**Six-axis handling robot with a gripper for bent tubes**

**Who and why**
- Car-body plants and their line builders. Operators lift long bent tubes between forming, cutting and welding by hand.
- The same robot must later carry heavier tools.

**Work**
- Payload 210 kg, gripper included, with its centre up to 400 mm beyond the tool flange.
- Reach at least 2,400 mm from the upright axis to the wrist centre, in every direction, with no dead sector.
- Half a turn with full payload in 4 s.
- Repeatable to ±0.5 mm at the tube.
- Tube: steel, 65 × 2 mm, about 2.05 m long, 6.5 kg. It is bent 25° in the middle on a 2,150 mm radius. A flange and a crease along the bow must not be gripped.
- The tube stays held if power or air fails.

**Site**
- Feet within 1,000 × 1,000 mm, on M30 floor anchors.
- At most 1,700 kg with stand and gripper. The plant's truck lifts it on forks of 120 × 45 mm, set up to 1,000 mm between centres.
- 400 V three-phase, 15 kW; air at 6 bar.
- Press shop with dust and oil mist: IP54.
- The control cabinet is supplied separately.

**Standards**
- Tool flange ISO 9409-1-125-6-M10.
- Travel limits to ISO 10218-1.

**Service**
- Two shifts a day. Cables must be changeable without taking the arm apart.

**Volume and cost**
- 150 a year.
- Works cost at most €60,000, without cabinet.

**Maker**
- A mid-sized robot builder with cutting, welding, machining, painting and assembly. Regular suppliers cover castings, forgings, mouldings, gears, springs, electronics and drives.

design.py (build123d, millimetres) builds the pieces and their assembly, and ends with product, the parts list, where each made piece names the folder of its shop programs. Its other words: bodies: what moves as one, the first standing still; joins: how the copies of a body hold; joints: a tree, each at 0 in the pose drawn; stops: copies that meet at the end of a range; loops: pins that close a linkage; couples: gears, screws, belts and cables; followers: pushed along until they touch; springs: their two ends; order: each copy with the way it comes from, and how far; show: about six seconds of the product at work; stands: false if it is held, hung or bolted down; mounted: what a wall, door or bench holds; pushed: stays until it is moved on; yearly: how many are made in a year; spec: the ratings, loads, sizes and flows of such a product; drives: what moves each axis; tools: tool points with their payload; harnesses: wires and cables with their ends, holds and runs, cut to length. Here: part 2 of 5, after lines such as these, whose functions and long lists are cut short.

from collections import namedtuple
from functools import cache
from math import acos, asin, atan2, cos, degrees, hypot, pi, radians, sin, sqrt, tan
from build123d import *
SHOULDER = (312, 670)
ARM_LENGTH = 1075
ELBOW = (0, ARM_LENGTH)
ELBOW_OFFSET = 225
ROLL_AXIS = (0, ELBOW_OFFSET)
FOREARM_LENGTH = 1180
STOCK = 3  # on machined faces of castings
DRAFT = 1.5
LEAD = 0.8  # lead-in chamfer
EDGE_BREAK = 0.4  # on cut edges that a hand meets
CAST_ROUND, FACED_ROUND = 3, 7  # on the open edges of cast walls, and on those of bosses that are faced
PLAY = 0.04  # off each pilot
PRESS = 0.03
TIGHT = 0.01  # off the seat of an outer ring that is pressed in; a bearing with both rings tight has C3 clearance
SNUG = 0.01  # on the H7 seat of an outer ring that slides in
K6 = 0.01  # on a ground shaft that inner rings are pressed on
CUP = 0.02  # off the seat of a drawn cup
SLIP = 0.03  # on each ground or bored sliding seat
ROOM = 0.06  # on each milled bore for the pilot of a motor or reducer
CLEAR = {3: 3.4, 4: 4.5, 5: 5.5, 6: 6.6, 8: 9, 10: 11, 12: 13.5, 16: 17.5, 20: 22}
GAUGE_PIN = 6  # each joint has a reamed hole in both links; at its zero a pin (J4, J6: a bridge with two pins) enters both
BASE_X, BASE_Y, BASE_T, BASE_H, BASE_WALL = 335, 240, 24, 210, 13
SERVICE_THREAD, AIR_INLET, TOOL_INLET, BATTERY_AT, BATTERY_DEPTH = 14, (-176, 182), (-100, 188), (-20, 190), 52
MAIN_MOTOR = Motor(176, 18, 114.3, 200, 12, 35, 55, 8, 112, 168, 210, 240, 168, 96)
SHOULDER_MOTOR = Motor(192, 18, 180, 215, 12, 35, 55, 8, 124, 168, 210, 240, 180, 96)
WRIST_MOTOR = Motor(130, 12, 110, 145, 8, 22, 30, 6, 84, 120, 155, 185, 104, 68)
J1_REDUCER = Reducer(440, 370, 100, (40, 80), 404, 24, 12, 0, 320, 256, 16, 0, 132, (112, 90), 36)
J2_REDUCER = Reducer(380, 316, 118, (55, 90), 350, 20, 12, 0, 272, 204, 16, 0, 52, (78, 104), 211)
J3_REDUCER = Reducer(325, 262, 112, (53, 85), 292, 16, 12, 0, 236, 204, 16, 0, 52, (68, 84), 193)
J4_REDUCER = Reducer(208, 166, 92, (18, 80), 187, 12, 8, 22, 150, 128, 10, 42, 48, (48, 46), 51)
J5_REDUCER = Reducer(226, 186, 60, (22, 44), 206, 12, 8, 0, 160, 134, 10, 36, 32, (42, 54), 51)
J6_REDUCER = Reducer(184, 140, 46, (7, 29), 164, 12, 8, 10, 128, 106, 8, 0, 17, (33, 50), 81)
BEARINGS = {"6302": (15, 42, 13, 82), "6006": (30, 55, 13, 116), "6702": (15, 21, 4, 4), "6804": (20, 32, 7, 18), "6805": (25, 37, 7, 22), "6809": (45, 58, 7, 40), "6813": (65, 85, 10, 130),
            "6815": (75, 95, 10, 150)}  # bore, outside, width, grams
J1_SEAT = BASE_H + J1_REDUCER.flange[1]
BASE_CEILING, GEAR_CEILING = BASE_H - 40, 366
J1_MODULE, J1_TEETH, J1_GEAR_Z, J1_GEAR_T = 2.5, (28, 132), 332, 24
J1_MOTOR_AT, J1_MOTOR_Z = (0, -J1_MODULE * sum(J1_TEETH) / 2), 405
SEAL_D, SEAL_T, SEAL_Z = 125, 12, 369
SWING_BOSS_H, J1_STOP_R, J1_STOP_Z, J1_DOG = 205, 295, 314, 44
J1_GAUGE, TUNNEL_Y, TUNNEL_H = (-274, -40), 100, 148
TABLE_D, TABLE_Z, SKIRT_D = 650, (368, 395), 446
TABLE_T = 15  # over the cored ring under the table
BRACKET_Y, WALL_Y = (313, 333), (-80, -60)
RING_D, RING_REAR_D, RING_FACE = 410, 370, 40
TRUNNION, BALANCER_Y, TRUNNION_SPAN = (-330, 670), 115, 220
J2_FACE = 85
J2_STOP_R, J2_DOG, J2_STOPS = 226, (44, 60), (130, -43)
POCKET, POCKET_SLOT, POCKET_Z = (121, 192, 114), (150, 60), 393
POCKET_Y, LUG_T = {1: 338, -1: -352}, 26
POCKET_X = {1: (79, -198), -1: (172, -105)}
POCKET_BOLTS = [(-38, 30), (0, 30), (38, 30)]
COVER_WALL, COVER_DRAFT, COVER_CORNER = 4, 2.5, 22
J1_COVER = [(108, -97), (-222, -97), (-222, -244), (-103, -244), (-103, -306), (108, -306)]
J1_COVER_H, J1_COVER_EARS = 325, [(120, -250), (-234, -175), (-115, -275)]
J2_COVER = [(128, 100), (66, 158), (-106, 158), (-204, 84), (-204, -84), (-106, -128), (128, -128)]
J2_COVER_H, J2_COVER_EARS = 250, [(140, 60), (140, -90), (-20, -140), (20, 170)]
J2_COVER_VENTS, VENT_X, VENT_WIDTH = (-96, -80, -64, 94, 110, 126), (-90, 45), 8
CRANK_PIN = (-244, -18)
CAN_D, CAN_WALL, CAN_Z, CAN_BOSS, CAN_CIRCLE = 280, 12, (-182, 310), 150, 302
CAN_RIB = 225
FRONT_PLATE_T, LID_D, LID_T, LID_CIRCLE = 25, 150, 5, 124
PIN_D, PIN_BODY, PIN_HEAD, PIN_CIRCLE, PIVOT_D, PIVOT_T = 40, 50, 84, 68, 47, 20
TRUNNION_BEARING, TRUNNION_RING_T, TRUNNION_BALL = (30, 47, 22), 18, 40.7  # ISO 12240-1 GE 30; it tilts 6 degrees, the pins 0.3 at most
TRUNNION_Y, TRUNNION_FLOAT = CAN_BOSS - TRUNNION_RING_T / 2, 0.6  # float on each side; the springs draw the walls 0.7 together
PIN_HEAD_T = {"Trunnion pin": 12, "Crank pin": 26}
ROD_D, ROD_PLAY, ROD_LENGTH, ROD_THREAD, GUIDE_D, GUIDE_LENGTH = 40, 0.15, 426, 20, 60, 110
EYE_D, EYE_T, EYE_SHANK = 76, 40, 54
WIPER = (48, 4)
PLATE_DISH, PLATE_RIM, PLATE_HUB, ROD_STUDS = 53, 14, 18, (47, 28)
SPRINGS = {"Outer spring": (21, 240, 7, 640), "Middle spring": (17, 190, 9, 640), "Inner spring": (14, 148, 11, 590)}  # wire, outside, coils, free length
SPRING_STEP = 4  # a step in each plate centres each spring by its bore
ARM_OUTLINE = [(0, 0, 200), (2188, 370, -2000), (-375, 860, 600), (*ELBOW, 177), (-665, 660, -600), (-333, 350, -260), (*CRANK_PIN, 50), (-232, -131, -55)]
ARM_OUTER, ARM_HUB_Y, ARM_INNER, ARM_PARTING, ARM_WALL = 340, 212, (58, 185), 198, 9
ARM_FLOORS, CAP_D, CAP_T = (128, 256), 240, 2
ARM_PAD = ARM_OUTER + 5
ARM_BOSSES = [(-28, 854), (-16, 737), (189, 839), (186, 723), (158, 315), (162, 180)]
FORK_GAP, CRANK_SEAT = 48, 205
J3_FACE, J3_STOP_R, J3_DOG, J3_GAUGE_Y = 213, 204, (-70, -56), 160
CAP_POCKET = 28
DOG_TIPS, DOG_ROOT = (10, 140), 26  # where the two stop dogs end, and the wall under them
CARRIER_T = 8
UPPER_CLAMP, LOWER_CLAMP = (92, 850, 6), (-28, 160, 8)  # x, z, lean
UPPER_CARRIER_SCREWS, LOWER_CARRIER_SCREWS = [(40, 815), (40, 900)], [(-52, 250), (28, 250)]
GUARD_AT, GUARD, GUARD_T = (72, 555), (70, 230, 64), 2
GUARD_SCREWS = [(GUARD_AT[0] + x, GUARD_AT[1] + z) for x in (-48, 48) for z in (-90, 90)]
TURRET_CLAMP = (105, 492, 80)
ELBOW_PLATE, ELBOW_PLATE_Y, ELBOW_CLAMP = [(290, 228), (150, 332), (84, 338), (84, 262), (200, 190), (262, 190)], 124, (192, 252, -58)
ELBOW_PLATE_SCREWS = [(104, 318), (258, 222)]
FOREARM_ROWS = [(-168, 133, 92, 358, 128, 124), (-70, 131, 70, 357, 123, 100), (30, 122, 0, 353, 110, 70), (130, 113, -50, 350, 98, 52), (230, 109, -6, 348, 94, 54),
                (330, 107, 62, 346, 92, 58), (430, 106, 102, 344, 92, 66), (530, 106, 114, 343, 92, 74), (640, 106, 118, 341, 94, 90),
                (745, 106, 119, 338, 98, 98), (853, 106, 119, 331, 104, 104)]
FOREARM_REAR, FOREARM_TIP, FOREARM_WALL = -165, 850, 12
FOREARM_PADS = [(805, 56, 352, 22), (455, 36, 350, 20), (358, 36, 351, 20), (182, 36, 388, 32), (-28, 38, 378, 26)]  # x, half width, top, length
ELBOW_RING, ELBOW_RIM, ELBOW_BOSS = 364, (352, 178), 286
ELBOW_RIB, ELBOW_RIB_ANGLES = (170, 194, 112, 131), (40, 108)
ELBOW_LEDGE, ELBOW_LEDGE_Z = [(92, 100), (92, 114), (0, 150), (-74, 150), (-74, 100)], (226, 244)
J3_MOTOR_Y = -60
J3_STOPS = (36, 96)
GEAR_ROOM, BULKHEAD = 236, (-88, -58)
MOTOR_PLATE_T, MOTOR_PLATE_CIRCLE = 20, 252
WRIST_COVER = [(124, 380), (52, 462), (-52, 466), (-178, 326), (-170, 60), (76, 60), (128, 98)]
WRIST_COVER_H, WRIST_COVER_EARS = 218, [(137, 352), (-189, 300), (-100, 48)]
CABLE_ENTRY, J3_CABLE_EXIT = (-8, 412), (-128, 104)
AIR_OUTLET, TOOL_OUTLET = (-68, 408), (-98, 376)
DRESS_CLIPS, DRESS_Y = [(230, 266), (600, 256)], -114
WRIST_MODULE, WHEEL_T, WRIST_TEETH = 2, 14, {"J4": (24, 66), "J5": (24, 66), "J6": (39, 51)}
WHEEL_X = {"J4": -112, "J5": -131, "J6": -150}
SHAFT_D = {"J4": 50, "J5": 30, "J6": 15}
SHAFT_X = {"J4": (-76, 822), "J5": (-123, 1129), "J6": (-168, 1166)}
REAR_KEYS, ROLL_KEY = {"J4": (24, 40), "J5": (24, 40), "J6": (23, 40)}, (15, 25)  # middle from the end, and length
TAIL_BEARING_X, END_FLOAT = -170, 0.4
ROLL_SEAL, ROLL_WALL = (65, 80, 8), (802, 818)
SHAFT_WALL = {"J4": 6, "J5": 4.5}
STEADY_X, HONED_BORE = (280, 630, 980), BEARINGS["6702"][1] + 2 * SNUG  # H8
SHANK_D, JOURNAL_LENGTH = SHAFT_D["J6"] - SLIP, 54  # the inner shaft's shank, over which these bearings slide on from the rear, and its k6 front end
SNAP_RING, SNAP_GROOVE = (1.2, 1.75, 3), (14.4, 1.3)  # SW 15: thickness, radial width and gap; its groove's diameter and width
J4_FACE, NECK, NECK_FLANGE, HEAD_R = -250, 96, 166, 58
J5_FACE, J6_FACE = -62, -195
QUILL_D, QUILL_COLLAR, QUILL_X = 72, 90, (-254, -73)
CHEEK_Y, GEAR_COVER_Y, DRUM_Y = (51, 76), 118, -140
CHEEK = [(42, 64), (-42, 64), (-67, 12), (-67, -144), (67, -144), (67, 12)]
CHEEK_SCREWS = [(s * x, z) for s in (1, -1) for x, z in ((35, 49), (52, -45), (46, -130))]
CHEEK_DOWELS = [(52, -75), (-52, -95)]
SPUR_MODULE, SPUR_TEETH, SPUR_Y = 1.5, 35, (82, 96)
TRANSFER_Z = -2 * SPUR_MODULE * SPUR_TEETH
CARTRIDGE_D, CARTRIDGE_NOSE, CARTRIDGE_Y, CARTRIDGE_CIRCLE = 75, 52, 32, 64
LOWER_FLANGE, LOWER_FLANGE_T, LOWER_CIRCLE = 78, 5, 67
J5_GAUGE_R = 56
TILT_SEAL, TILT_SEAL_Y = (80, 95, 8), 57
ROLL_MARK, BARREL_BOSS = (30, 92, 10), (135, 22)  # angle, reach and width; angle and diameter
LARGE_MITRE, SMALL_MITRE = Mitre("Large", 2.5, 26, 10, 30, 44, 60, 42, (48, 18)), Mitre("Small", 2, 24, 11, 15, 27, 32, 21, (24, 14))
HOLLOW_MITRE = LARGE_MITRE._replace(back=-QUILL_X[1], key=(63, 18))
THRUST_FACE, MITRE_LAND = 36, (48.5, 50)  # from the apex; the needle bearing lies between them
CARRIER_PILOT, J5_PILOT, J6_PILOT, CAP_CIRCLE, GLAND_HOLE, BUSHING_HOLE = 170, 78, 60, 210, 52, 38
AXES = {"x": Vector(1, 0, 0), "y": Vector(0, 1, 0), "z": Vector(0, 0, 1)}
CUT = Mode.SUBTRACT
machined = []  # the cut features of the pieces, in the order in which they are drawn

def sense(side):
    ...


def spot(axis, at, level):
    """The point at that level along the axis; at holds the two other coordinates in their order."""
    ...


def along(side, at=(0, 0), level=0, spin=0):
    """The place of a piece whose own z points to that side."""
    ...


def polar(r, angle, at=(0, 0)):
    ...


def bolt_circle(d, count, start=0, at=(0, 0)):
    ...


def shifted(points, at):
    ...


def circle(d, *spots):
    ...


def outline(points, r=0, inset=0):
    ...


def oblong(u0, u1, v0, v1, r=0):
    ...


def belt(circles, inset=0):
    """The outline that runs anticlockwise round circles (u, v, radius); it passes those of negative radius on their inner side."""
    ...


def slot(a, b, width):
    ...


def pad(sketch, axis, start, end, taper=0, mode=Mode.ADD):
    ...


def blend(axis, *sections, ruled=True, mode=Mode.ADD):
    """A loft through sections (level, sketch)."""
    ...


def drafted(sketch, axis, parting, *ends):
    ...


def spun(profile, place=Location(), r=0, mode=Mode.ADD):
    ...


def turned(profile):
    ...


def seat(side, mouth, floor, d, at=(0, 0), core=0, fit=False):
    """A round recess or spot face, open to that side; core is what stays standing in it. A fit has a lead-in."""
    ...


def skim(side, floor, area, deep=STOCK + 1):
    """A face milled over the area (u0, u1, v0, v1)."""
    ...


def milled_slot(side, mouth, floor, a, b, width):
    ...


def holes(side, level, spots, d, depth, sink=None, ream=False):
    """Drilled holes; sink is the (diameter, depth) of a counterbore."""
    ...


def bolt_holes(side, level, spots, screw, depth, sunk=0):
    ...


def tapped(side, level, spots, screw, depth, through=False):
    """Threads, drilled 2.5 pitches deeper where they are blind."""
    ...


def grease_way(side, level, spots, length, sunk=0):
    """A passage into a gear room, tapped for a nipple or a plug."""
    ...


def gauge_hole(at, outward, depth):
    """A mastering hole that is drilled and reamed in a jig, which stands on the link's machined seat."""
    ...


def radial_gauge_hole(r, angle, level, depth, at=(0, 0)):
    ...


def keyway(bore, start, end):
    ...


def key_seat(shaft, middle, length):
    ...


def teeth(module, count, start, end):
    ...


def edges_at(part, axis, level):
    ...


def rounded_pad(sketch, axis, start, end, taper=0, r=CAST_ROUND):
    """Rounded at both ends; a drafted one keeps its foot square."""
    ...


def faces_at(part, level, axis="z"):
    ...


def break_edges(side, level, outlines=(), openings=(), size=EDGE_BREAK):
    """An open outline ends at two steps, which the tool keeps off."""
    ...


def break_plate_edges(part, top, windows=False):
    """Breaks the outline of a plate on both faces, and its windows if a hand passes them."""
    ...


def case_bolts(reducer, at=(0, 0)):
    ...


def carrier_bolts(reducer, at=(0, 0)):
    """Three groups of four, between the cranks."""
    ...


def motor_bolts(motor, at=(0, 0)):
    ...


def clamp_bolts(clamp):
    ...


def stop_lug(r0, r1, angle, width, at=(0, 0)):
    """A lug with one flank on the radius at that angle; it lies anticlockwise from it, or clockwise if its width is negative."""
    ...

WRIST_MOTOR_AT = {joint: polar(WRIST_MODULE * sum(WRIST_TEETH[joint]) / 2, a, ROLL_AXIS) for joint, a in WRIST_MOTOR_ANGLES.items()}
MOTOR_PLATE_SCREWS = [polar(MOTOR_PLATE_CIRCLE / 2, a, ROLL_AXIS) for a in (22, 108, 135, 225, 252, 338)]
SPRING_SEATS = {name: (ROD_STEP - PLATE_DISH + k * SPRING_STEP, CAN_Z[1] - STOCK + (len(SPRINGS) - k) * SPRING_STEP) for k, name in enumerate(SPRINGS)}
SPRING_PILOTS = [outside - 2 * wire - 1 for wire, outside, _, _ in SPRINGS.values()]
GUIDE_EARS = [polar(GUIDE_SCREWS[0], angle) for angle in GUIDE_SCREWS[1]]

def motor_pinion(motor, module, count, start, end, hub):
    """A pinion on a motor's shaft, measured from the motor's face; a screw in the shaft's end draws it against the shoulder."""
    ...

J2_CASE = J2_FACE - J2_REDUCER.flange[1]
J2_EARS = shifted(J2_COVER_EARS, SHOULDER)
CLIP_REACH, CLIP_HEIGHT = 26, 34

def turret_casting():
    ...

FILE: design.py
def buffer_place(r, angle, width, level, at=(0, 0)):
    """On the flank of a stop lug, z pointing away from it."""
    u, v = polar(1, angle - (90 if width > 0 else -90))
    return Plane(spot("y", polar(r, angle, at), level), AXES["y"], (u, 0, v)).location


def buffer_thread(place):
    machined.append(dict(kind="slanted thread", at=tuple(place.position), along=tuple(-Plane(place).z_dir), d=8, depth=15, drilled=19))
    spun([(0, -19), (6.75, -19), (6.75, -15), (8, -15), (8, 0), (0, 0)], place, mode=CUT)


J1_BUFFERS = [along(side, (-J1_STOP_R, J1_STOP_Z), sense(side) * J1_DOG / 2) for side in ("+x", "-x")]
J2_BUFFERS = [buffer_place(J2_STOP_R, angle, width, 24, SHOULDER) for angle, width in zip(J2_STOPS, (1, -1))]
J3_BUFFERS = [buffer_place(J3_STOP_R, angle, width, 152) for angle, width in zip(J3_STOPS, (1, -1))]
J1_NIPPLE, J2_NIPPLE, J3_NIPPLE = polar(150, 128), polar(122, 180, SHOULDER), polar(108, -90)
J1_VENT, J2_VENT, J3_VENT = polar(150, 160), polar(122, 90, SHOULDER), polar(108, 0)  # the outlets lie beyond the reducers


@cache
def make_turret():
    with BuildPart() as turret:
        add(turret_casting())
        top = TABLE_Z[1]
        seat("-z", J1_SEAT - STOCK, J1_SEAT, SKIRT_D + 4)
        seat("-z", J1_SEAT, BASE_H + J1_REDUCER.length + 4, J1_REDUCER.body + ROOM, fit=True)
        seat("-z", GEAR_CEILING, SEAL_Z + SEAL_T, SEAL_D, fit=True)
        tapped("-z", J1_SEAT, case_bolts(J1_REDUCER), 12, 23)
        for at in J1_COVER_EARS:
            seat("+z", J1_MOTOR_Z + STOCK, J1_MOTOR_Z, 30, at)
        skim("+z", J1_MOTOR_Z, (-92, 92, J1_MOTOR_AT[1] - 92, J1_MOTOR_AT[1] + 92))
        seat("+z", J1_MOTOR_Z, J1_MOTOR_Z - 6, MAIN_MOTOR.pilot + ROOM, J1_MOTOR_AT, fit=True)
        seat("+z", J1_MOTOR_Z - 6, J1_GEAR_Z - 6, 82, J1_MOTOR_AT)
        motor_threads = motor_bolts(MAIN_MOTOR, J1_MOTOR_AT)  # two blind ones over the gear room, two that open under the table
        tapped("+z", J1_MOTOR_Z, motor_threads[:2], 12, 20)
        tapped("+z", J1_MOTOR_Z, motor_threads[2:], 12, J1_MOTOR_Z - (top - TABLE_T), through=True)
        tapped("+z", J1_MOTOR_Z, J1_COVER_EARS, 6, 12)
        tapped("+z", top, GUIDE_EARS, 6, 12)
        holes("+z", top, [J1_GAUGE], GAUGE_PIN, 20, ream=True)
        radial_gauge_hole(RING_D / 2 + 1, sum(J2_DOG) / 2, 24, 14, SHOULDER)
        grease_way("+z", top, [J1_NIPPLE, J1_VENT], 30)
        seat("+y", RING_FACE + 6, J2_CASE, J2_REDUCER.d + 4, SHOULDER)
        seat("+y", J2_CASE, J2_FACE - J2_REDUCER.length - 3, J2_REDUCER.body + ROOM, SHOULDER, fit=True)
        tapped("+y", J2_CASE, case_bolts(J2_REDUCER, SHOULDER), 12, 23)
        seat("-y", WALL_Y[0] - STOCK, WALL_Y[0], RING_REAR_D + 8, SHOULDER)
        seat("-y", WALL_Y[0], -51, SHOULDER_MOTOR.pilot + ROOM, SHOULDER, fit=True)
        tapped("-y", WALL_Y[0], motor_bolts(SHOULDER_MOTOR, SHOULDER), 12, 28, through=True)
        tapped("-y", WALL_Y[0], J2_EARS, 6, 12)
        grease_way("-y", WALL_Y[0], [J2_NIPPLE, J2_VENT], 29)
        for side, s in (("+y", 1), ("-y", -1)):
            face, lug = BALANCER_Y + s * TRUNNION_SPAN, POCKET_Y[s]
            seat(side, face + s * STOCK, face, 104, TRUNNION)
            seat(side, face, BALANCER_Y + s * (CAN_BOSS + 2), PIN_BODY, TRUNNION, fit=True)
            tapped(side, face, bolt_circle(PIN_CIRCLE, 2, 0, TRUNNION), 6, 14)
            for x in POCKET_X[s]:
                skim(side, lug, (x - 63, x + 63, TABLE_Z[0] - 1, 452))
                bolt_holes(side, lug, shifted(POCKET_BOLTS, (x, POCKET_Z)), 12, LUG_T)
        tapped("-y", BRACKET_Y[0] - 4, clamp_bolts(TURRET_CLAMP), 6, 12)
        for place in J1_BUFFERS + J2_BUFFERS:
            buffer_thread(place)
    return turret.part


@cache
def fork_pocket_casting():
    with BuildPart() as pocket:
        length, reach, height = POCKET
        drafted(oblong(-STOCK - 2, reach + 1, -height / 2 - 1, height / 2 + 1, 9), "x", 0, length / 2, -length / 2)
        start = (reach - POCKET_SLOT[0]) / 2 + 5
        for end in (length / 2, -length / 2):
            pad(oblong(start, start + POCKET_SLOT[0], -POCKET_SLOT[1] / 2, POCKET_SLOT[1] / 2, 10), "x", end, 0, 2, CUT)
        fillet(edges_at(pocket, "x", length / 2) + edges_at(pocket, "x", -length / 2), 3)
    return pocket.part


@cache
def make_fork_pocket():
    with BuildPart() as pocket:
        add(fork_pocket_casting())
        skim("-y", 0, (-62, 62, -60, 60), 6)
        tapped("-y", 0, POCKET_BOLTS, 12, 17)
    return pocket.part


def cover_room(points, height, inset):
    """The outside of a motor cover, or with an inset its inside; the wall thickens toward the roof, through which it is fed."""
    with BuildPart() as room:
        roof = height - 1.5 * inset
        pad(outline(points, COVER_CORNER, inset), "z", 0, roof, COVER_DRAFT + inset / 20)
        fillet(edges_at(room, "z", roof), 7 - 1.25 * inset)
    return room.part


def cover_rim(points, ears, margin=0):
    with BuildSketch() as rim:
        add(outline(points, COVER_CORNER, -margin))
        add(circle(30, *ears))
        offset(amount=7)
        offset(amount=-7)
    return rim.sketch


def cover_casting(points, height, ears):
    with BuildPart() as cover:
        add(cover_room(points, height, 0))
        pad(cover_rim(points, ears), "z", -STOCK, 0)
        pad(circle(29, *ears), "z", 0, COVER_WALL, COVER_DRAFT)
        add(cover_room(points, height, COVER_WALL), mode=CUT)
        pad(outline(points, COVER_CORNER, COVER_WALL), "z", -STOCK, 0, mode=CUT)
    return cover.part


def motor_cover(points, height, ears, notch=None, vents=()):
    """Cast, with ears for its screws; a notch in the rim lets the cables in, and slots in the roof the air."""
    with BuildPart() as cover:
        add(cover_casting(points, height, ears))
        box = cover.part.bounding_box()
        skim("-z", 0, (round(box.min.X) - 2, round(box.max.X) + 2, round(box.min.Y) - 2, round(box.max.Y) + 2))
        holes("-z", 0, ears, 7.5, COVER_WALL)
        if notch:
            milled_slot("-z", 0, notch[3], notch[0], notch[1], notch[2])
        for level in vents:
            milled_slot("+z", height, height - 2 * COVER_WALL, *((x, level) for x in VENT_X), VENT_WIDTH)
        if vents:
            break_edges("+z", height, openings=faces_at(cover, height)[0].inner_wires(), size=LEAD)
    return cover.part


def flipped(points):
    return [(u, -v) for u, v in points]


@cache
def make_j1_motor_cover():
    return motor_cover(J1_COVER, J1_COVER_H, J1_COVER_EARS, ((-160, -90), (-160, -110), 60, 55))


@cache
def make_j2_motor_cover():
    return motor_cover(J2_COVER, J2_COVER_H, J2_COVER_EARS, ((-160, -118), (-152, -98), 60, 75), J2_COVER_VENTS)


@cache
def make_wrist_motor_cover():
    return motor_cover(flipped(WRIST_COVER), WRIST_COVER_H, flipped(WRIST_COVER_EARS))


# ---------------------------------------------------------------- balancer

CAN_BOLTS = bolt_circle(CAN_CIRCLE, 4, 45)


def can_flange():
    with BuildSketch() as flange:
        Circle(CAN_D / 2 + 4)
        add(circle(52, *CAN_BOLTS))
        fillet([v for v in flange.vertices() if abs(hypot(v.X, v.Y) - CAN_D / 2 - 4) < 0.01 and abs(v.Y) > 1], 30)
    return flange.sketch


@cache
def balancer_can_casting():
    with BuildPart() as can:
        rear, front, bore = CAN_Z[0], CAN_Z[1] + STOCK, CAN_D - 2 * CAN_WALL
        spun([(0, rear), (CAN_D - 16, rear), (CAN_D, rear + 70), (CAN_D, front), (0, front)])
        fillet(edges_at(can, "z", rear), 28)
        pad(circle(LID_D + 4), "z", rear, rear - STOCK)
        pad(can_flange(), "z", front - 52, front)
        spun([(0, front - 84), (CAN_D - 1, front - 84), (CAN_D + 7, front - 52), (0, front - 52)])
        for at in CAN_BOLTS:
            spun([(0, 0), (50, 0), (12, 62), (0, 62)], Plane((*at, front - 42), z_dir=(-at[0] / 400, -at[1] / 400, -1)).location)
        for at in bolt_circle(CAN_D - 16, 4, 45):  # each lug runs out in a rib
            spun([(0, 0), (46, 0), (12, CAN_RIB), (0, CAN_RIB)], along("-z", at, front - 50))
        for side in ("+y", "-y"):
            spun([(0, 120), (100, 120), (84, CAN_BOSS + STOCK), (0, CAN_BOSS + STOCK)], along(side))
        spun([(0, rear - 10), (96, rear - 10), (96, rear + 18), (bore - 50, rear + 18), (bore - 8, rear + 32), (bore, rear + 70), (bore, front - 30), (bore - 2 * STOCK, front - 20), (bore - 2 * STOCK, front), (0, front)], mode=CUT)
    return can.part


@cache
def make_balancer_can():
    with BuildPart() as can:
        add(balancer_can_casting())
        seat("+z", CAN_Z[1] + STOCK, CAN_Z[1], 360)
        seat("+z", CAN_Z[1], CAN_Z[1] - 6, CAN_D - 2 * CAN_WALL, fit=True)
        tapped("+z", CAN_Z[1], CAN_BOLTS, 16, 28)
        seat("-z", CAN_Z[0] - STOCK, CAN_Z[0], LID_D + 8)
        tapped("-z", CAN_Z[0], bolt_circle(LID_CIRCLE, 3), 6, 10)
        for side in ("+y", "-y"):
            seat(side, sense(side) * (CAN_BOSS + STOCK), sense(side) * CAN_BOSS, 92)
            seat(side, sense(side) * CAN_BOSS, sense(side) * (CAN_BOSS - TRUNNION_RING_T), TRUNNION_BEARING[1] - 2 * TIGHT, fit=True)
            seat(side, sense(side) * (CAN_BOSS - TRUNNION_RING_T), sense(side) * 124, TRUNNION_BEARING[1] - 6)
    return can.part


@cache
def make_front_plate():
    with BuildPart() as plate:
        pad(can_flange(), "z", 0, FRONT_PLATE_T)
        seat("-z", 0, STOCK, 360, core=CAN_D - 2 * CAN_WALL - 0.1, fit=True)
        for k, pilot in enumerate(SPRING_PILOTS[::-1]):
            seat("-z", k * SPRING_STEP, (k + 1) * SPRING_STEP, SPRINGS["Outer spring"][1] + 6, core=pilot)
        seat("+z", FRONT_PLATE_T, 0, GUIDE_D, fit=True)
        bolt_holes("+z", FRONT_PLATE_T, CAN_BOLTS, 16, FRONT_PLATE_T, 6)
    return plate.part


@cache
def make_balancer_lid():
    with BuildPart() as lid:
        pad(circle(LID_D), "z", 0, LID_T)
        pad(circle(CLEAR[6], *bolt_circle(LID_CIRCLE, 3)), "z", 0, LID_T, mode=CUT)
    return lid.part


@cache
def make_guide_bush():  # with a seat for the wiper, and a grease chamber behind it
    with BuildPart() as bush:
        turned([(ROD_D, -GUIDE_LENGTH, LEAD), (GUIDE_D - 1, -GUIDE_LENGTH, LEAD), (GUIDE_D - 1, -FRONT_PLATE_T - 2), (GUIDE_D + 0.05, -FRONT_PLATE_T), (GUIDE_D + 0.05, 0), (78, 0), (78, 6, LEAD),
                (WIPER[0], 6, 0.5), (WIPER[0], 6 - WIPER[1]), (ROD_D + 4, 6 - WIPER[1]), (ROD_D + 4, -14), (ROD_D, -14, LEAD)])
    return bush.part


@cache
def make_balancer_rod():
    with BuildPart() as rod:
        d, relief, end, rear, front = ROD_D - ROD_PLAY, ROD_THREAD - 3.6, ROD_LENGTH, -ROD_STUDS[0], ROD_LENGTH + ROD_STUDS[1]
        turned([(0, rear), (ROD_THREAD, rear, 1.8), (ROD_THREAD, 0), (d, 0, 1.5), (d, end, 1.5), (ROD_THREAD, end), (ROD_THREAD, front, 1.8), (0, front)])
        for shoulder, tip in ((0, rear), (end, front)):
            groove = shoulder + (5 if tip > shoulder else -5)
            machined.append(dict(kind="stud", d=ROD_THREAD, shoulder=shoulder, tip=tip, relief=relief, width=5))
            spun([(relief, shoulder), (ROD_THREAD + 1, shoulder), (ROD_THREAD + 1, groove), (relief, groove)], mode=CUT)
    return rod.part


@cache
def rod_eye_casting():
    with BuildPart() as eye:
        drafted(belt([(0, 0, EYE_D / 2), (-EYE_SHANK + 1, 17, 5), (-EYE_SHANK + 1, -17, 5)]), "z", 0, EYE_T / 2 + 2, -EYE_T / 2 - 2)
        for face in (EYE_T / 2 + 2, -EYE_T / 2 - 2):
            pad(circle(PIVOT_D - 5), "z", face, 0, 3, CUT)
    return eye.part


@cache
def make_rod_eye():
    with BuildPart() as eye:
        add(rod_eye_casting())
        skim("-z", -EYE_T / 2, (-60, 40, -40, 40), 3)
        skim("+z", EYE_T / 2, (-60, 40, -40, 40), 3)
        seat("+z", EYE_T / 2, -EYE_T / 2, PIVOT_D - CUP, fit=True)
        skim("-x", -EYE_SHANK, (-30, 30, -23, 23), 5)
        tapped("-x", -EYE_SHANK, [(0, 0)], ROD_THREAD, 36, through=True)
    return eye.part


@cache
def spring_plate_casting():  # the ring on its back is for the jaws
    with BuildPart() as plate:
        under, top = -PLATE_DISH - PLATE_RIM, STOCK - PLATE_DISH + len(SPRINGS) * SPRING_STEP
        spun([(0, STOCK), (106, STOCK), (112, top), (124, top), (238, top - 2 * SPRING_STEP), (240, under), (132, under), (131, under - 8), (85, under - 8), (76, -PLATE_HUB - STOCK), (0, -PLATE_HUB - STOCK)])
    return plate.part

@cache
def make_spring_plate():
    with BuildPart() as plate:
        add(spring_plate_casting())
        seat("+z", STOCK, 0, 112)
        for k, pilot in list(enumerate(SPRING_PILOTS))[::-1]:
            floor = k * SPRING_STEP - PLATE_DISH
            seat("+z", floor + SPRING_STEP + STOCK, floor, 244, core=pilot)
        holes("+z", 0, [(0, 0)], ROD_THREAD + 0.5, PLATE_HUB + STOCK)
        seat("-z", -PLATE_HUB - STOCK, -PLATE_HUB, 60)
    return plate.part


def coil_spring(name):
    with BuildPart() as spring:
        (wire, outside, _, _), (rear, front) = SPRINGS[name], SPRING_SEATS[name]
        spun([(outside - 2 * wire, 0), (outside, 0), (outside, front - rear), (outside - 2 * wire, front - rear)])
    return spring.part


@cache
def make_outer_spring():
    return coil_spring("Outer spring")


@cache
def make_middle_spring():
    return coil_spring("Middle spring")


@cache
def make_inner_spring():
    return coil_spring("Inner spring")


PIN_GRIP = 5.5


def headed_pin(shank, head):
    """Its bearings run or slide on the hardened shank."""
    with BuildPart() as pin:
        turned([*shank, (PIN_HEAD, 0), (PIN_HEAD, head, 2), (0, head)])
        bolt_holes("+z", head, bolt_circle(PIN_CIRCLE, 2), 6, head, head - PIN_GRIP)
    return pin.part


@cache
def make_trunnion_pin():
    bore, _, width = TRUNNION_BEARING
    d, step = bore - 2 * SNUG, TRUNNION_Y + width / 2 + TRUNNION_FLOAT - TRUNNION_SPAN
    return headed_pin([(0, step - width - 2), (d, step - width - 2, 1.5), (d, step), (PIN_BODY - PLAY, step, LEAD), (PIN_BODY - PLAY, 0)], PIN_HEAD_T["Trunnion pin"])


@cache
def make_crank_pin():
    end = ARM_INNER[0] + 1 - CRANK_SEAT
    return headed_pin([(0, end), (PIN_D - 0.01, end, 1.5), (PIN_D - 0.01, 0)], PIN_HEAD_T["Crank pin"])


# ---------------------------------------------------------------- lower arm


def arm_body(inset):
    """The side outline, drafted both ways from the parting, trimmed to the arm's thickness and bevelled toward the shoulder."""
    with BuildPart() as body:
        lean = tan(radians(DRAFT))
        blend("y", *((y, belt(ARM_OUTLINE, inset + abs(y - ARM_PARTING) * lean)) for y in (40, ARM_PARTING, 360)))
        low, high = ARM_INNER
        edge_view = [(ARM_OUTER - 20, -300, 20), (ARM_OUTER - 20, 1400, 20), (high + 20, 1400, 20), (high - 700, 860, -700), (low + 700, 170, 700), (low + 20, -300, 20)]
        pad(belt(edge_view, inset), "x", -400, 400, mode=Mode.INTERSECT)
        bevel = [(ARM_HUB_Y + 60, 12, 60), (ARM_HUB_Y + 20, -400, 20), (500, -400, 20), (500, 220, 20), (ARM_OUTER + 60, 220, 20)]
        extrude(Rot(0, 11, 0) * (Plane.YZ * belt(bevel, -inset)), 500, both=True, mode=CUT)
    return body.part


@cache
def lower_arm_skin():
    with BuildPart() as arm:
        add(arm_body(0))
        flanks = [f for f in arm.faces() if abs(f.normal_at().Y) < 0.1]
        rims = [e for e in arm.edges() if sum(any(e.is_same(g) for g in f.edges()) for f in flanks) == 1]
        fillet(rims, 9)
        spun([(0, ARM_INNER[1] + 1), (ELBOW_RING, ARM_INNER[1] + 1), (ELBOW_RING, ARM_INNER[1] + 20), (0, ARM_INNER[1] + 20)], along("+y", ELBOW, spin=90), r=3)
        blend("y", (ARM_FLOORS[0] + STOCK, circle(296)), (ARM_OUTER + 1, circle(330, (0, 10))), mode=CUT)
        blend("y", (ARM_FLOORS[1] + STOCK, circle(266, ELBOW)), (ARM_OUTER + 1, circle(294, (2, ARM_LENGTH - 9))), mode=CUT)
        blend("y", (J2_FACE - STOCK, circle(J2_REDUCER.body + 4)), (ARM_INNER[0] - 1, circle(J2_REDUCER.body + 6)), mode=CUT)
        blend("y", (J3_FACE - STOCK, circle(J3_REDUCER.body + 4, ELBOW)), (ARM_INNER[1] - 1, circle(J3_REDUCER.body + 6, ELBOW)), mode=CUT)
        for at, floor in zip(((0, 0), ELBOW), ARM_FLOORS):
            pad(circle(160, at), "y", floor + STOCK + 1, floor - CAP_POCKET, 10, CUT)
        pad(circle(38, *ARM_BOSSES), "y", ARM_OUTER - 1, ARM_PAD + STOCK, 20)
        pad(circle(32, *GUARD_SCREWS, *UPPER_CARRIER_SCREWS, *LOWER_CARRIER_SCREWS), "y", ARM_OUTER - 1, ARM_PAD + STOCK, 20)
        pad(slot(*(polar(J2_STOP_R, angle) for angle in J2_DOG), 28), "y", ARM_INNER[0] + 6, DOG_TIPS[0], DRAFT)
        pad(slot(*(polar(J3_STOP_R, angle, ELBOW) for angle in J3_DOG), 38), "y", ARM_INNER[1] + 2, DOG_TIPS[1], DRAFT)
    return arm.part


@cache
def lower_arm_core():  # its two prints leave windows in the inner face
    with BuildPart() as core:
        add(arm_body(ARM_WALL))
        blend("y", (40, circle(J2_REDUCER.body + 28)), (J2_FACE + ARM_WALL, circle(J2_REDUCER.body + 28)), (ARM_FLOORS[0], circle(328)), (ARM_OUTER + 1, circle(350, (0, 10))), mode=CUT)
        blend("y", (150, circle(292, ELBOW)), (ARM_FLOORS[1], circle(292, ELBOW)), (ARM_OUTER + 1, circle(310, (2, ARM_LENGTH - 9))), mode=CUT)
        pad(oblong(-400, CRANK_PIN[0] + 58, -200, 232), "y", 0, 400, mode=CUT)
        for at, r, angle, depth in (((0, 0), J2_STOP_R, sum(J2_DOG) / 2, ARM_INNER[0] + DOG_ROOT), (ELBOW, J3_STOP_R, sum(J3_DOG) / 2, ARM_INNER[1] + DOG_ROOT)):  # a thicker wall under each stop dog
            pad(slot(polar(r - 90, angle, at), polar(r, angle, at), 104), "y", 40, depth, mode=CUT)
        pad(circle(100, (62, 350), (70, 740)), "y", ARM_PARTING, 20, 2)
    return core.part


@cache
def lower_arm_casting():
    with BuildPart() as arm:
        add(lower_arm_skin())
        add(lower_arm_core(), mode=CUT)
        pad(oblong(-330, CRANK_PIN[0] + 46, -150, 220), "y", BALANCER_Y - FORK_GAP / 2, BALANCER_Y + FORK_GAP / 2, mode=CUT)
        pad(circle(PIN_D - 8, CRANK_PIN), "y", 0, 400, mode=CUT)
        pad(circle(PIN_D + 6, CRANK_PIN), "y", ARM_INNER[0] - 1, ARM_INNER[0] + 8, 45, CUT)  # cast chamfer
    return arm.part


@cache
def make_lower_arm():
    with BuildPart() as arm:
        add(lower_arm_casting())
        for reducer, at, inner, face, floor in ((J2_REDUCER, (0, 0), ARM_INNER[0], J2_FACE, ARM_FLOORS[0]), (J3_REDUCER, ELBOW, ARM_INNER[1], J3_FACE, ARM_FLOORS[1])):
            seat("-y", inner - 1, face - STOCK, reducer.body + 10, at)
            seat("-y", face - STOCK, face, reducer.body + 10, at, core=CARRIER_PILOT - PLAY, fit=True)
            seat("+y", floor + STOCK, floor, CAP_D + 4, at)
            break_edges("+y", floor + STOCK, openings=faces_at(arm, floor + STOCK, "y")[0].inner_wires(), size=LEAD)
            bolt_holes("+y", floor, carrier_bolts(reducer, at), 16, floor - face, 17)
            tapped("+y", floor, bolt_circle(CAP_CIRCLE, 3, 0, at), 6, 12)
            grease_way("+y", floor - CAP_POCKET, [at], floor - CAP_POCKET - face + STOCK, PLUG_SUNK)
        for at in ARM_BOSSES + GUARD_SCREWS + UPPER_CARRIER_SCREWS + LOWER_CARRIER_SCREWS:
            seat("+y", ARM_PAD + STOCK, ARM_PAD, 38, at)
        tapped("+y", ARM_PAD, GUARD_SCREWS + UPPER_CARRIER_SCREWS + LOWER_CARRIER_SCREWS, 6, ARM_PAD - ARM_OUTER + ARM_WALL, through=True)
        seat("+y", ARM_HUB_Y + 20, CRANK_SEAT, PIN_HEAD + 2, CRANK_PIN)
        holes("+y", CRANK_SEAT, [CRANK_PIN], PIN_D, CRANK_SEAT - ARM_INNER[0] + 0.2, ream=True)
        tapped("+y", CRANK_SEAT, bolt_circle(PIN_CIRCLE, 2, 0, CRANK_PIN), 6, 14)
        radial_gauge_hole(J2_STOP_R + 14, sum(J2_DOG) / 2, 24, 34)
        radial_gauge_hole(J3_STOP_R + 19, sum(J3_DOG) / 2, J3_GAUGE_Y, 44, ELBOW)
    return arm.part


@cache
def make_bolt_cap():
    with BuildPart() as cap:
        pad(circle(CAP_D), "z", 0, CAP_T)
        pad(circle(CLEAR[6], *bolt_circle(CAP_CIRCLE, 3)), "z", 0, CAP_T, mode=CUT)
    return cap.part


def clamp_carrier(points, screws, clamp):
    with BuildPart() as carrier:
        pad(outline(points, 6), "z", 0, CARRIER_T)
        bolt_holes("+z", CARRIER_T, screws, 6, CARRIER_T)
        tapped("+z", CARRIER_T, clamp_bolts(clamp), 6, CARRIER_T, through=True)
    return carrier.part


@cache
def make_upper_clamp_carrier():
    return clamp_carrier([(22, 798), (130, 798), (140, 922), (22, 932)], UPPER_CARRIER_SCREWS, UPPER_CLAMP)


@cache
def make_lower_clamp_carrier():
    return clamp_carrier([(-84, 140), (16, 128), (46, 268), (-70, 268)], LOWER_CARRIER_SCREWS, LOWER_CLAMP)


@cache
def make_elbow_clamp_carrier():
    return clamp_carrier(ELBOW_PLATE, ELBOW_PLATE_SCREWS, ELBOW_CLAMP)


GUARD_BRIM, GUARD_R = 60, 2


@cache
def make_cable_guard():
    with BuildPart() as guard:
        half, length, height, t = GUARD[0] / 2, GUARD[1], GUARD[2], GUARD_T
        with BuildSketch(Plane.XZ) as hat:
            side = [(half - t, height - t), (half - t, 0), (GUARD_BRIM, 0), (GUARD_BRIM, t), (half, t), (half, height)]
            Polygon(*side, *[(-x, z) for x, z in side[::-1]], align=None)
            for corners, r in (((side[0], side[4]), GUARD_R), ((side[1], side[5]), GUARD_R + t)):
                fillet([v for v in hat.vertices() if (round(abs(v.X), 3), round(v.Y, 3)) in corners], r)
        extrude(amount=length / 2, both=True)
        pad(circle(7.5, *shifted(GUARD_SCREWS, (-GUARD_AT[0], -GUARD_AT[1]))), "z", 0, t, mode=CUT)
    return guard.part


# ---------------------------------------------------------------- forearm with the elbow housing

J3_CASE = J3_FACE - J3_REDUCER.flange[1]
MOTOR_FACE = FOREARM_REAR - MOTOR_PLATE_T + 2
J4_PLUG, J4_PLUG_Y, PLUG_SUNK = (ROLL_WALL[1] + 6, ELBOW_OFFSET), 107, 4
SPUR_PLUGS = shifted([(-58, 84), (-58, -84)], ROLL_AXIS)
PINION_ROOM = {joint: WRIST_MODULE * (count + 2) + 2 for joint, (count, _) in WRIST_TEETH.items()}
J6_POCKET = WHEEL_X["J5"]


def forearm_body(inset):
    with BuildPart() as body:
        sections = [(x, belt([(half - low_r, low + low_r, low_r), (half - top_r, top - top_r, top_r), (top_r - half, top - top_r, top_r), (low_r - half, low + low_r, low_r)], inset))
                    for x, half, low, top, top_r, low_r in FOREARM_ROWS]
        blend("x", *sections, ruled=False)
    return body.part


@cache
def forearm_casting():
    with BuildPart() as room:
        add(forearm_body(FOREARM_WALL))
        pad(oblong(BULKHEAD[1], ROLL_WALL[0], -200, 400), "y", -200, 200, mode=Mode.INTERSECT)
        pad(circle(ELBOW_BOSS - 2), "y", -200, 200, mode=CUT)
        pad(circle(ELBOW_RING - 26), "y", 80, 200, mode=CUT)
    with BuildPart() as forearm:
        add(forearm_body(0))
        rim_d, rim_y = ELBOW_RIM
        spun([(0, -138), (ELBOW_BOSS, -138), (ELBOW_BOSS, 70), (ELBOW_RING, 109), (ELBOW_RING, 132), (rim_d + 2, 139), (rim_d, rim_y), (0, rim_y)], along("+y", spin=100), r=5)
        for x, half, top, length in FOREARM_PADS:
            rounded_pad(slot((x, length / 2 - half), (x, half - length / 2), length), "z", 318, top)
        for angle, width in zip(J3_STOPS, (44, -44)):
            rounded_pad(stop_lug(rim_d / 2 - 8, J3_STOP_R + 26, angle, width), "y", 90, rim_y - 4)
        for angle, width in ((118, 60), (166, 50), (212, 22)):  # lifting lugs
            pad(stop_lug(rim_d / 2 - 20, ELBOW_RING / 2 + 8, angle, width), "y", 98, 137)
        rib = along("+y", spin=-ELBOW_RIB_ANGLES[1])
        revolve(rib * (Plane.XZ * oblong(*ELBOW_RIB, 3)), Axis.Z.located(rib), ELBOW_RIB_ANGLES[1] - ELBOW_RIB_ANGLES[0])
        pad(outline(ELBOW_LEDGE, 4), "z", *ELBOW_LEDGE_Z)
        pad(circle(30, *ELBOW_PLATE_SCREWS), "y", 60, ELBOW_PLATE_Y + STOCK)
        pad(stop_lug(rim_d / 2 - 12, J3_STOP_R + 22, J3_STOPS[1] - 4, -84), "y", 84, 130)
        for at in shifted(DRESS_CLIPS, (0, -CLIP_REACH)):
            rounded_pad(circle(30, at), "y", -100, DRESS_Y - STOCK, DRAFT, FACED_ROUND)
        pad(circle(PINION_ROOM["J6"] + 26, WRIST_MOTOR_AT["J6"]), "x", FOREARM_REAR - STOCK, J6_POCKET + FOREARM_WALL)
        tip = FOREARM_TIP + STOCK + 1
        spun([(J4_REDUCER.d - 8, tip), (J4_REDUCER.d + 20, tip - 14), (J4_REDUCER.d + 20, tip)], along("+x", ROLL_AXIS, spin=30), mode=CUT)  # cast chamfer
        # cored rooms
        add(room.part, mode=CUT)
        pad(circle(PINION_ROOM["J6"] - 2, WRIST_MOTOR_AT["J6"]), "x", -180, J6_POCKET - STOCK, mode=CUT)
        spun([(0, -180), (GEAR_ROOM - 2 * STOCK, -180), (GEAR_ROOM - 2 * STOCK, BULKHEAD[0] - STOCK), (76, BULKHEAD[0] - STOCK), (76, 700), (72, 700), (72, ROLL_WALL[1]),
              (J4_REDUCER.body - 2 * STOCK, ROLL_WALL[1]), (J4_REDUCER.body - 2 * STOCK, 970), (0, 970)], along("+x", ROLL_AXIS), mode=CUT)
        spun([(0, -150), (256, -150), (250, J3_MOTOR_Y - STOCK), (106, J3_MOTOR_Y - STOCK), (106, J3_MOTOR_Y + 26), (J3_REDUCER.body - 2 * STOCK, J3_MOTOR_Y + 26),
              (J3_REDUCER.body - 2 * STOCK, J3_CASE + STOCK), (J3_REDUCER.d + 2, J3_CASE + STOCK), (J3_REDUCER.d + 2, 190), (0, 190)], along("+y"), mode=CUT)
    return forearm.part


@cache
def make_forearm():
    with BuildPart() as forearm:
        add(forearm_casting())
        seat("+y", ELBOW_RIM[1], J3_CASE, J3_REDUCER.d + 6)
        seat("+y", J3_CASE, J3_FACE - J3_REDUCER.length - 3, J3_REDUCER.body + ROOM, fit=True)
        tapped("+y", J3_CASE, case_bolts(J3_REDUCER), 12, 26)
        for at in ELBOW_PLATE_SCREWS:
            seat("+y", ELBOW_PLATE_Y + STOCK, ELBOW_PLATE_Y, 34, at)
        tapped("+y", ELBOW_PLATE_Y, ELBOW_PLATE_SCREWS, 6, 14)
        seat("-y", J3_MOTOR_Y - STOCK, J3_MOTOR_Y, 246)
        seat("-y", J3_MOTOR_Y, J3_MOTOR_Y + 27, MAIN_MOTOR.pilot + ROOM, fit=True)
        tapped("-y", J3_MOTOR_Y, motor_bolts(MAIN_MOTOR), 12, 26, through=True)
        grease_way("-y", J3_MOTOR_Y, [J3_NIPPLE, J3_VENT], 27)
        for at in shifted(DRESS_CLIPS, (0, -CLIP_REACH)):
            seat("-y", DRESS_Y - STOCK, DRESS_Y, 34, at)
        tapped("-y", DRESS_Y, shifted(DRESS_CLIPS, (0, -CLIP_REACH)), 6, 11)
        for side in ("+y", "-y"):
            grease_way(side, sense(side) * J4_PLUG_Y, [J4_PLUG], 29, PLUG_SUNK)
        seat("+x", FOREARM_TIP + STOCK + 1, FOREARM_TIP, 224, ROLL_AXIS)
        seat("+x", FOREARM_TIP, FOREARM_TIP - 16, J4_REDUCER.body + ROOM, ROLL_AXIS, fit=True)
        seat("+x", ROLL_WALL[1], ROLL_WALL[1] - ROLL_SEAL[2] - 1, ROLL_SEAL[1], ROLL_AXIS, fit=True)
        tapped("+x", FOREARM_TIP, case_bolts(J4_REDUCER, ROLL_AXIS), 8, 22)
        seat("-x", FOREARM_REAR - STOCK - 1, FOREARM_REAR, 296, ROLL_AXIS)
        seat("-x", FOREARM_REAR, BULKHEAD[0], GEAR_ROOM, ROLL_AXIS, fit=True)
        seat("-x", FOREARM_REAR, J6_POCKET, PINION_ROOM["J6"] + 4, WRIST_MOTOR_AT["J6"])
        seat("-x", BULKHEAD[0], BULKHEAD[0] + 10, BEARINGS["6813"][1] - TIGHT, ROLL_AXIS, fit=True)
        tapped("-x", FOREARM_REAR, MOTOR_PLATE_SCREWS, 8, 18)
        gauge_hole((FOREARM_PADS[0][0], 0, FOREARM_PADS[0][2]), AXES["z"], 10)
        radial_gauge_hole(ELBOW_RIM[0] / 2 + 1, sum(J3_DOG) / 2, J3_GAUGE_Y, 13)
        for place in J3_BUFFERS:
            buffer_thread(place)
    return forearm.part


@cache
def make_motor_plate():
    with BuildPart() as plate:
        pad(cover_rim(WRIST_COVER, WRIST_COVER_EARS, 1.5), "z", 0, MOTOR_PLATE_T)
        pad(circle(GLAND_HOLE, CABLE_ENTRY), "z", 0, MOTOR_PLATE_T, mode=CUT)
        pad(circle(BUSHING_HOLE, J3_CABLE_EXIT), "z", 0, MOTOR_PLATE_T, mode=CUT)
        seat("+z", MOTOR_PLATE_T, MOTOR_PLATE_T - 2, 520, ROLL_AXIS, core=GEAR_ROOM - PLAY, fit=True)
        break_plate_edges(plate, MOTOR_PLATE_T - 2)
        floor = TAIL_BEARING_X - END_FLOAT - MOTOR_FACE
        seat("+z", MOTOR_PLATE_T, floor - 1, BEARINGS["6805"][1] - 4, ROLL_AXIS)
        seat("+z", MOTOR_PLATE_T, floor, BEARINGS["6805"][1] + SLIP, ROLL_AXIS, fit=True)
        grease_way("-z", 0, SPUR_PLUGS, MOTOR_PLATE_T)
        for joint, at in WRIST_MOTOR_AT.items():
            seat("-z", 0, 4, WRIST_MOTOR.pilot + ROOM, at, fit=True)
            seat("-z", 4, MOTOR_PLATE_T, PINION_ROOM[joint], at)
            tapped("-z", 0, motor_bolts(WRIST_MOTOR, at), 8, MOTOR_PLATE_T, through=True)
        bolt_holes("-z", 0, MOTOR_PLATE_SCREWS, 8, MOTOR_PLATE_T, 8.5)
        tapped("-z", 0, WRIST_COVER_EARS, 6, MOTOR_PLATE_T, through=True)
        tapped("-z", 0, [AIR_OUTLET, TOOL_OUTLET], SERVICE_THREAD, MOTOR_PLATE_T, through=True)
    return plate.part


def wrist_pinion(joint):
    start = WHEEL_X[joint] - MOTOR_FACE
    return motor_pinion(WRIST_MOTOR, WRIST_MODULE, WRIST_TEETH[joint][0], start - 1, start + WHEEL_T + 1, 40)


@cache
def make_j4_pinion():
    return wrist_pinion("J4")


@cache
def make_j5_pinion():
    return wrist_pinion("J5")


@cache
def make_j6_pinion():
    return wrist_pinion("J6")


def shaft_wheel(joint, collar, step, size, length, pocket=0):
    """A wheel whose hub runs in the next one; the pocket takes the bearing of the one behind it, and the last has a tail that runs in the motor plate.
    The keyed shaft slides in it, so that the shaft may grow and the wrist draws off forward."""
    with BuildPart() as wheel:
        bore, count, (journal, _, width, _) = SHAFT_D[joint], WRIST_TEETH[joint][1], BEARINGS[size]
        tip, sliding, tail = WRIST_MODULE * (count + 2), (SHANK_D if joint == "J6" else bore) + SLIP, 0 if pocket else TAIL_BEARING_X - WHEEL_X["J6"]
        if pocket:
            rear = [(sliding, 8), (pocket - 3, 8), (pocket - 3, 7), (pocket - TIGHT, 7), (pocket - TIGHT, 0, 0.5)]
            nose = [(journal + 0.01, step + width), (journal - 1, step + width + 2), (journal - 1, length, 0.5)]
        else:
            rear = [(sliding, tail, 0.5), (journal + 0.01, tail, 0.5), (journal + 0.01, tail + 7), (collar, tail + 7), (collar, 0)]
            nose = [(journal + 0.01, length, 0.5)]
        turned([*rear, (tip, 0), (tip, WHEEL_T), (collar, WHEEL_T), (collar, step), (journal + 0.01, step), *nose, (sliding, length, LEAD)])
        keyway(bore, tail, length)
        teeth(WRIST_MODULE, count, 0, WHEEL_T)
    return wheel.part


@cache
def make_j4_wheel():
    return shaft_wheel("J4", 70, 24, "6813", 84, BEARINGS["6809"][1])


@cache
def make_j5_wheel():
    return shaft_wheel("J5", 48, 19, "6809", 54, BEARINGS["6805"][1])


@cache
def make_j6_wheel():
    return shaft_wheel("J6", 28, 19, "6805", 26)


NEEDLE, THRUST = (15, 21, 12), (15, 28, 4)  # HK1512; AXK1528 between two AS1528
COLLAR_LENGTH = 16
COLLAR_X = FOREARM_LENGTH - MITRE_LAND[1] - 0.2 - COLLAR_LENGTH


def key_places(joint):
    """The rear key slides in its wheel, at 35 MPa or less; the front one lies in a press fit that alone holds the peak torque."""
    datum, (middle, length) = {"J4": (SHAFT_X["J4"][1], ROLL_KEY), "J5": (FOREARM_LENGTH, HOLLOW_MITRE.key), "J6": (FOREARM_LENGTH, SMALL_MITRE.key)}[joint]
    return [REAR_KEYS[joint], (datum - middle - SHAFT_X[joint][0], length)]


def drive_shaft(joint):
    with BuildPart() as shaft:
        d, length = SHAFT_D[joint], SHAFT_X[joint][1] - SHAFT_X[joint][0]
        pad(circle(d + (0 if joint == "J4" else K6)), "z", 0, length)  # the middle shaft is ground to k6, for its bearings
        pad(circle(HONED_BORE if joint == "J5" else d - 2 * SHAFT_WALL[joint]), "z", 0, length, mode=CUT)
        for middle, run in key_places(joint):
            key_seat(d, middle, run)
    return shaft.part


@cache
def make_j4_shaft():
    return drive_shaft("J4")


@cache
def make_j5_shaft():
    return drive_shaft("J5")


@cache
def make_j6_shaft():  # only the front journal, for the needle bearing and the mitre gear, is k6; a snap ring's groove lies on each side of each steady bearing
    with BuildPart() as shaft:
        (rear, front), (floor, width) = SHAFT_X["J6"], SNAP_GROOVE
        length, journal = front - rear, SHAFT_D["J6"] + K6
        starts = [x - rear + beside for x in STEADY_X for beside in (-width, BEARINGS["6702"][2])]
        grooves = [corner for z in starts for corner in ((SHANK_D, z), (floor, z), (floor, z + width), (SHANK_D, z + width))]
        turned([(0, 0), (SHANK_D, 0, EDGE_BREAK), *grooves, (SHANK_D, length - JOURNAL_LENGTH), (journal, length - JOURNAL_LENGTH), (journal, length, EDGE_BREAK), (0, length)])
        for middle, run in key_places("J6"):
            key_seat(SHAFT_D["J6"], middle, run)
    return shaft.part


@cache
def make_shaft_collar():  # keeps the inner shaft from sliding forward, in the mitre gears' grease; it runs clear of the tube
    with BuildPart() as collar:
        bore, d = SHAFT_D["J6"] + 0.06, SHAFT_D["J6"] + 5
        turned([(bore, 0, 0.3), (d, 0, 0.5), (d, COLLAR_LENGTH, 0.5), (bore, COLLAR_LENGTH, 0.3)])
    return collar.part


# ---------------------------------------------------------------- wrist

J6_CASE = J6_FACE + J6_REDUCER.flange[1]
J5_CASE = J5_FACE - J5_REDUCER.flange[0]
LOWER_SCREWS = bolt_circle(LOWER_CIRCLE, 2, 0, (0, TRANSFER_Z))
# Each grease room is flushed from end to end: neck to drum, top to foot of the gear cover, and barrel to the middle of the flange.
NECK_PLUG, DRUM_PLUG, COVER_PLUGS, J6_PLUG = (-110, 0), (0, -70), [(0, 24), (0, TRANSFER_Z - 22)], (0, -145)
GEAR_POCKET = [(0, 0, 43), (-12, TRANSFER_Z - 2, 31), (12, TRANSFER_Z - 2, 31)]


@cache
def wrist_body_casting():
    with BuildPart() as body:
        half = NECK / 2
        pad(outline(bolt_circle(2 * HEAD_R / cos(pi / 8), 8, 22.5), 14), "y", -half, half + STOCK)
        pad(oblong(-half + 1, half - 1, -half, half, 30), "x", -170, 0)
        spun([(0, J4_FACE - STOCK), (NECK_FLANGE, J4_FACE - STOCK), (NECK_FLANGE, -222), (NECK_FLANGE - 16, -208), (NECK - 4, -148), (0, -148)], along("+x"))
        pad(circle(J5_REDUCER.body), "y", J5_FACE - STOCK, -half + 4)
        pad(slot((0, 0), polar(ROLL_MARK[1] - ROLL_MARK[2] / 2, ROLL_MARK[0]), ROLL_MARK[2]), "x", J4_FACE + 2, J4_FACE + 22)  # pointer for the roll's zero
        spun([(0, -260), (QUILL_D - 2 * STOCK, -260), (QUILL_D - 2 * STOCK, -196), (QUILL_D + 4, -190), (QUILL_D + 4, -27), (0, -27)], along("+x"), mode=CUT)
        pad(oblong(-40, 37, -37, 37, 12), "y", -40, 36, mode=CUT)
        pad(circle(72), "y", -70, -39, mode=CUT)
    return body.part


@cache
def make_wrist_body():
    with BuildPart() as body:
        add(wrist_body_casting())
        seat("-y", J5_FACE - STOCK, J5_FACE, J5_REDUCER.body + 4)
        seat("-y", J5_FACE, -39, J5_PILOT, fit=True)
        tapped("-y", J5_FACE, carrier_bolts(J5_REDUCER), 10, 16)
        seat("+y", NECK / 2 + STOCK, NECK / 2, 2 * HEAD_R + 14)
        seat("+y", NECK / 2, 35, CARTRIDGE_NOSE, fit=True)
        tapped("+y", NECK / 2, bolt_circle(CARTRIDGE_CIRCLE, 4, 45), 4, 12, through=True)
        grease_way("+y", NECK / 2, [NECK_PLUG], 11, PLUG_SUNK)
        seat("-x", J4_FACE - STOCK, J4_FACE, NECK_FLANGE + 4)
        seat("-x", J4_FACE, J4_FACE + 6, QUILL_COLLAR + 1)
        seat("-x", J4_FACE + 6, -190, QUILL_D, fit=True)
        tapped("-x", J4_FACE, carrier_bolts(J4_REDUCER), 10, 21)
        holes("+y", NECK / 2, [(-J5_GAUGE_R, 0)], GAUGE_PIN, 6, ream=True)
        gauge_hole((J4_FACE + 14, 0, NECK_FLANGE / 2 + 1), AXES["z"], 9)
    return body.part

@cache
def make_quill():  # carries the bend shaft and centres the wrist on the roll reducer
    with BuildPart() as quill:
        length, bore = QUILL_X[1] - QUILL_X[0], BEARINGS["6006"][1] - TIGHT
        turned([(bore, 0, 0.5), (QUILL_COLLAR - PLAY, 0, LEAD), (QUILL_COLLAR - PLAY, 10), (QUILL_D + PRESS, 10), (QUILL_D + PRESS, 58), (QUILL_D - 4, 64), (QUILL_D - 4, length, LEAD),
                (bore, length, 0.5), (bore, length - 13), (49, length - 13), (49, 13), (bore, 13)])
    return quill.part


@cache
def tilt_housing_casting():
    with BuildPart() as housing:
        pad(outline(CHEEK, 12), "y", CHEEK_Y[0], CHEEK_Y[1] + STOCK)
        spun([(0, J6_CASE - STOCK), (J6_REDUCER.d + 4, J6_CASE - STOCK), (J6_REDUCER.d + 4, -142), (J6_REDUCER.d - 26, -124), (0, -124)])
        pad(belt([(0, TRANSFER_Z, 35), (-50, -128, 4), (50, -128, 4)]), "y", -37, CHEEK_Y[0] + 1)
        pad(circle(J5_REDUCER.d + 4), "y", J5_CASE - STOCK, J5_FACE - 2)
        pad(oblong(-52, 52, -146, -86, 8), "y", J5_CASE, -50)
        pad(oblong(-60, 60, -J5_REDUCER.body / 2 - 4, -80), "y", J5_FACE - 2, -49, mode=CUT)
        pad(circle(BARREL_BOSS[1], polar(J6_REDUCER.d / 2, BARREL_BOSS[0])), "z", J6_CASE + 2, -147)
        pad(circle(J5_REDUCER.body - 2 * STOCK), "y", -90, J5_FACE - 1, mode=CUT)
        pad(circle(86), "y", 40, 90, mode=CUT)
        pad(circle(J6_REDUCER.body - 2 * STOCK), "z", -180, -137, mode=CUT)
        pad(slot((0, TRANSFER_Z), (0, -140), 57), "y", -29, CARTRIDGE_Y - 2, mode=CUT)
    return housing.part


@cache
def make_tilt_housing():
    with BuildPart() as housing:
        add(tilt_housing_casting())
        seat("-z", J6_CASE - STOCK, J6_CASE, J6_REDUCER.d + 8)
        seat("-z", J6_CASE, J6_FACE + J6_REDUCER.length + 2, J6_REDUCER.body + ROOM, fit=True)
        tapped("-z", J6_CASE, case_bolts(J6_REDUCER), 8, 15)
        seat("-y", -96, J5_CASE, J5_REDUCER.d + 8)
        seat("-y", J5_CASE, J5_FACE - 1, J5_REDUCER.body + ROOM, fit=True)
        tapped("-y", J5_CASE, case_bolts(J5_REDUCER), 8, 23)
        grease_way("-y", -J6_REDUCER.d / 2 - 2, [J6_PLUG], 28, PLUG_SUNK)
        skim("+y", CHEEK_Y[1], (-70, 70, -145, 66), 20)
        seat("+y", CHEEK_Y[1], TILT_SEAL_Y, BEARINGS["6815"][1] - TIGHT, fit=True)
        seat("+y", CHEEK_Y[1], CARTRIDGE_Y - 3, CARTRIDGE_NOSE, (0, TRANSFER_Z), fit=True)
        tapped("+y", CHEEK_Y[1], CHEEK_SCREWS, 6, 13)
        tapped("+y", CHEEK_Y[1], LOWER_SCREWS, 5, 13)
        holes("+y", CHEEK_Y[1], [(0, J5_GAUGE_R)], GAUGE_PIN, CHEEK_Y[1] - CHEEK_Y[0], ream=True)
        gauge_hole((J6_REDUCER.d / 2 + 3, 0, J6_CASE + 12), AXES["x"], 9)
        holes("+y", CHEEK_Y[1], CHEEK_DOWELS, 6, 10, ream=True)
    return housing.part


@cache
def gear_cover_casting():
    with BuildPart() as cover:
        mouth = CHEEK_Y[1] - STOCK
        pad(outline(CHEEK, 12), "y", mouth, GEAR_COVER_Y, 2)
        fillet(edges_at(cover, "y", GEAR_COVER_Y), 4)
        pad(belt(GEAR_POCKET), "y", mouth, SPUR_Y[1] + 10, 2, CUT)
        pad(circle(30, (0, TRANSFER_Z / 2)), "y", SPUR_Y[1] + 10, SPUR_Y[0] - 2, 2)
    return cover.part


@cache
def make_gear_cover():
    with BuildPart() as cover:
        add(gear_cover_casting())
        idler = (0, TRANSFER_Z / 2)
        skim("-y", CHEEK_Y[1], (-70, 70, -146, 66))
        seat("-y", SPUR_Y[0] - 2, SPUR_Y[0], 48, idler)
        seat("-y", SPUR_Y[0], SPUR_Y[1] + 4, 52, idler, core=24)
        seat("-y", SPUR_Y[0], SPUR_Y[1], 52, idler, core=BEARINGS["6804"][0] - SNUG, fit=True)
        tapped("-y", SPUR_Y[0], [idler], 6, 17)
        grease_way("+y", GEAR_COVER_Y, COVER_PLUGS, GEAR_COVER_Y - SPUR_Y[1] - 10, PLUG_SUNK)
        holes("-y", CHEEK_Y[1], CHEEK_DOWELS, 6.02, 12, ream=True)
        holes("-y", CHEEK_Y[1], [(0, J5_GAUGE_R)], CLEAR[GAUGE_PIN], GEAR_COVER_Y - CHEEK_Y[1])
        bolt_holes("+y", GEAR_COVER_Y, CHEEK_SCREWS, 6, GEAR_COVER_Y - CHEEK_Y[1], 12)
    return cover.part
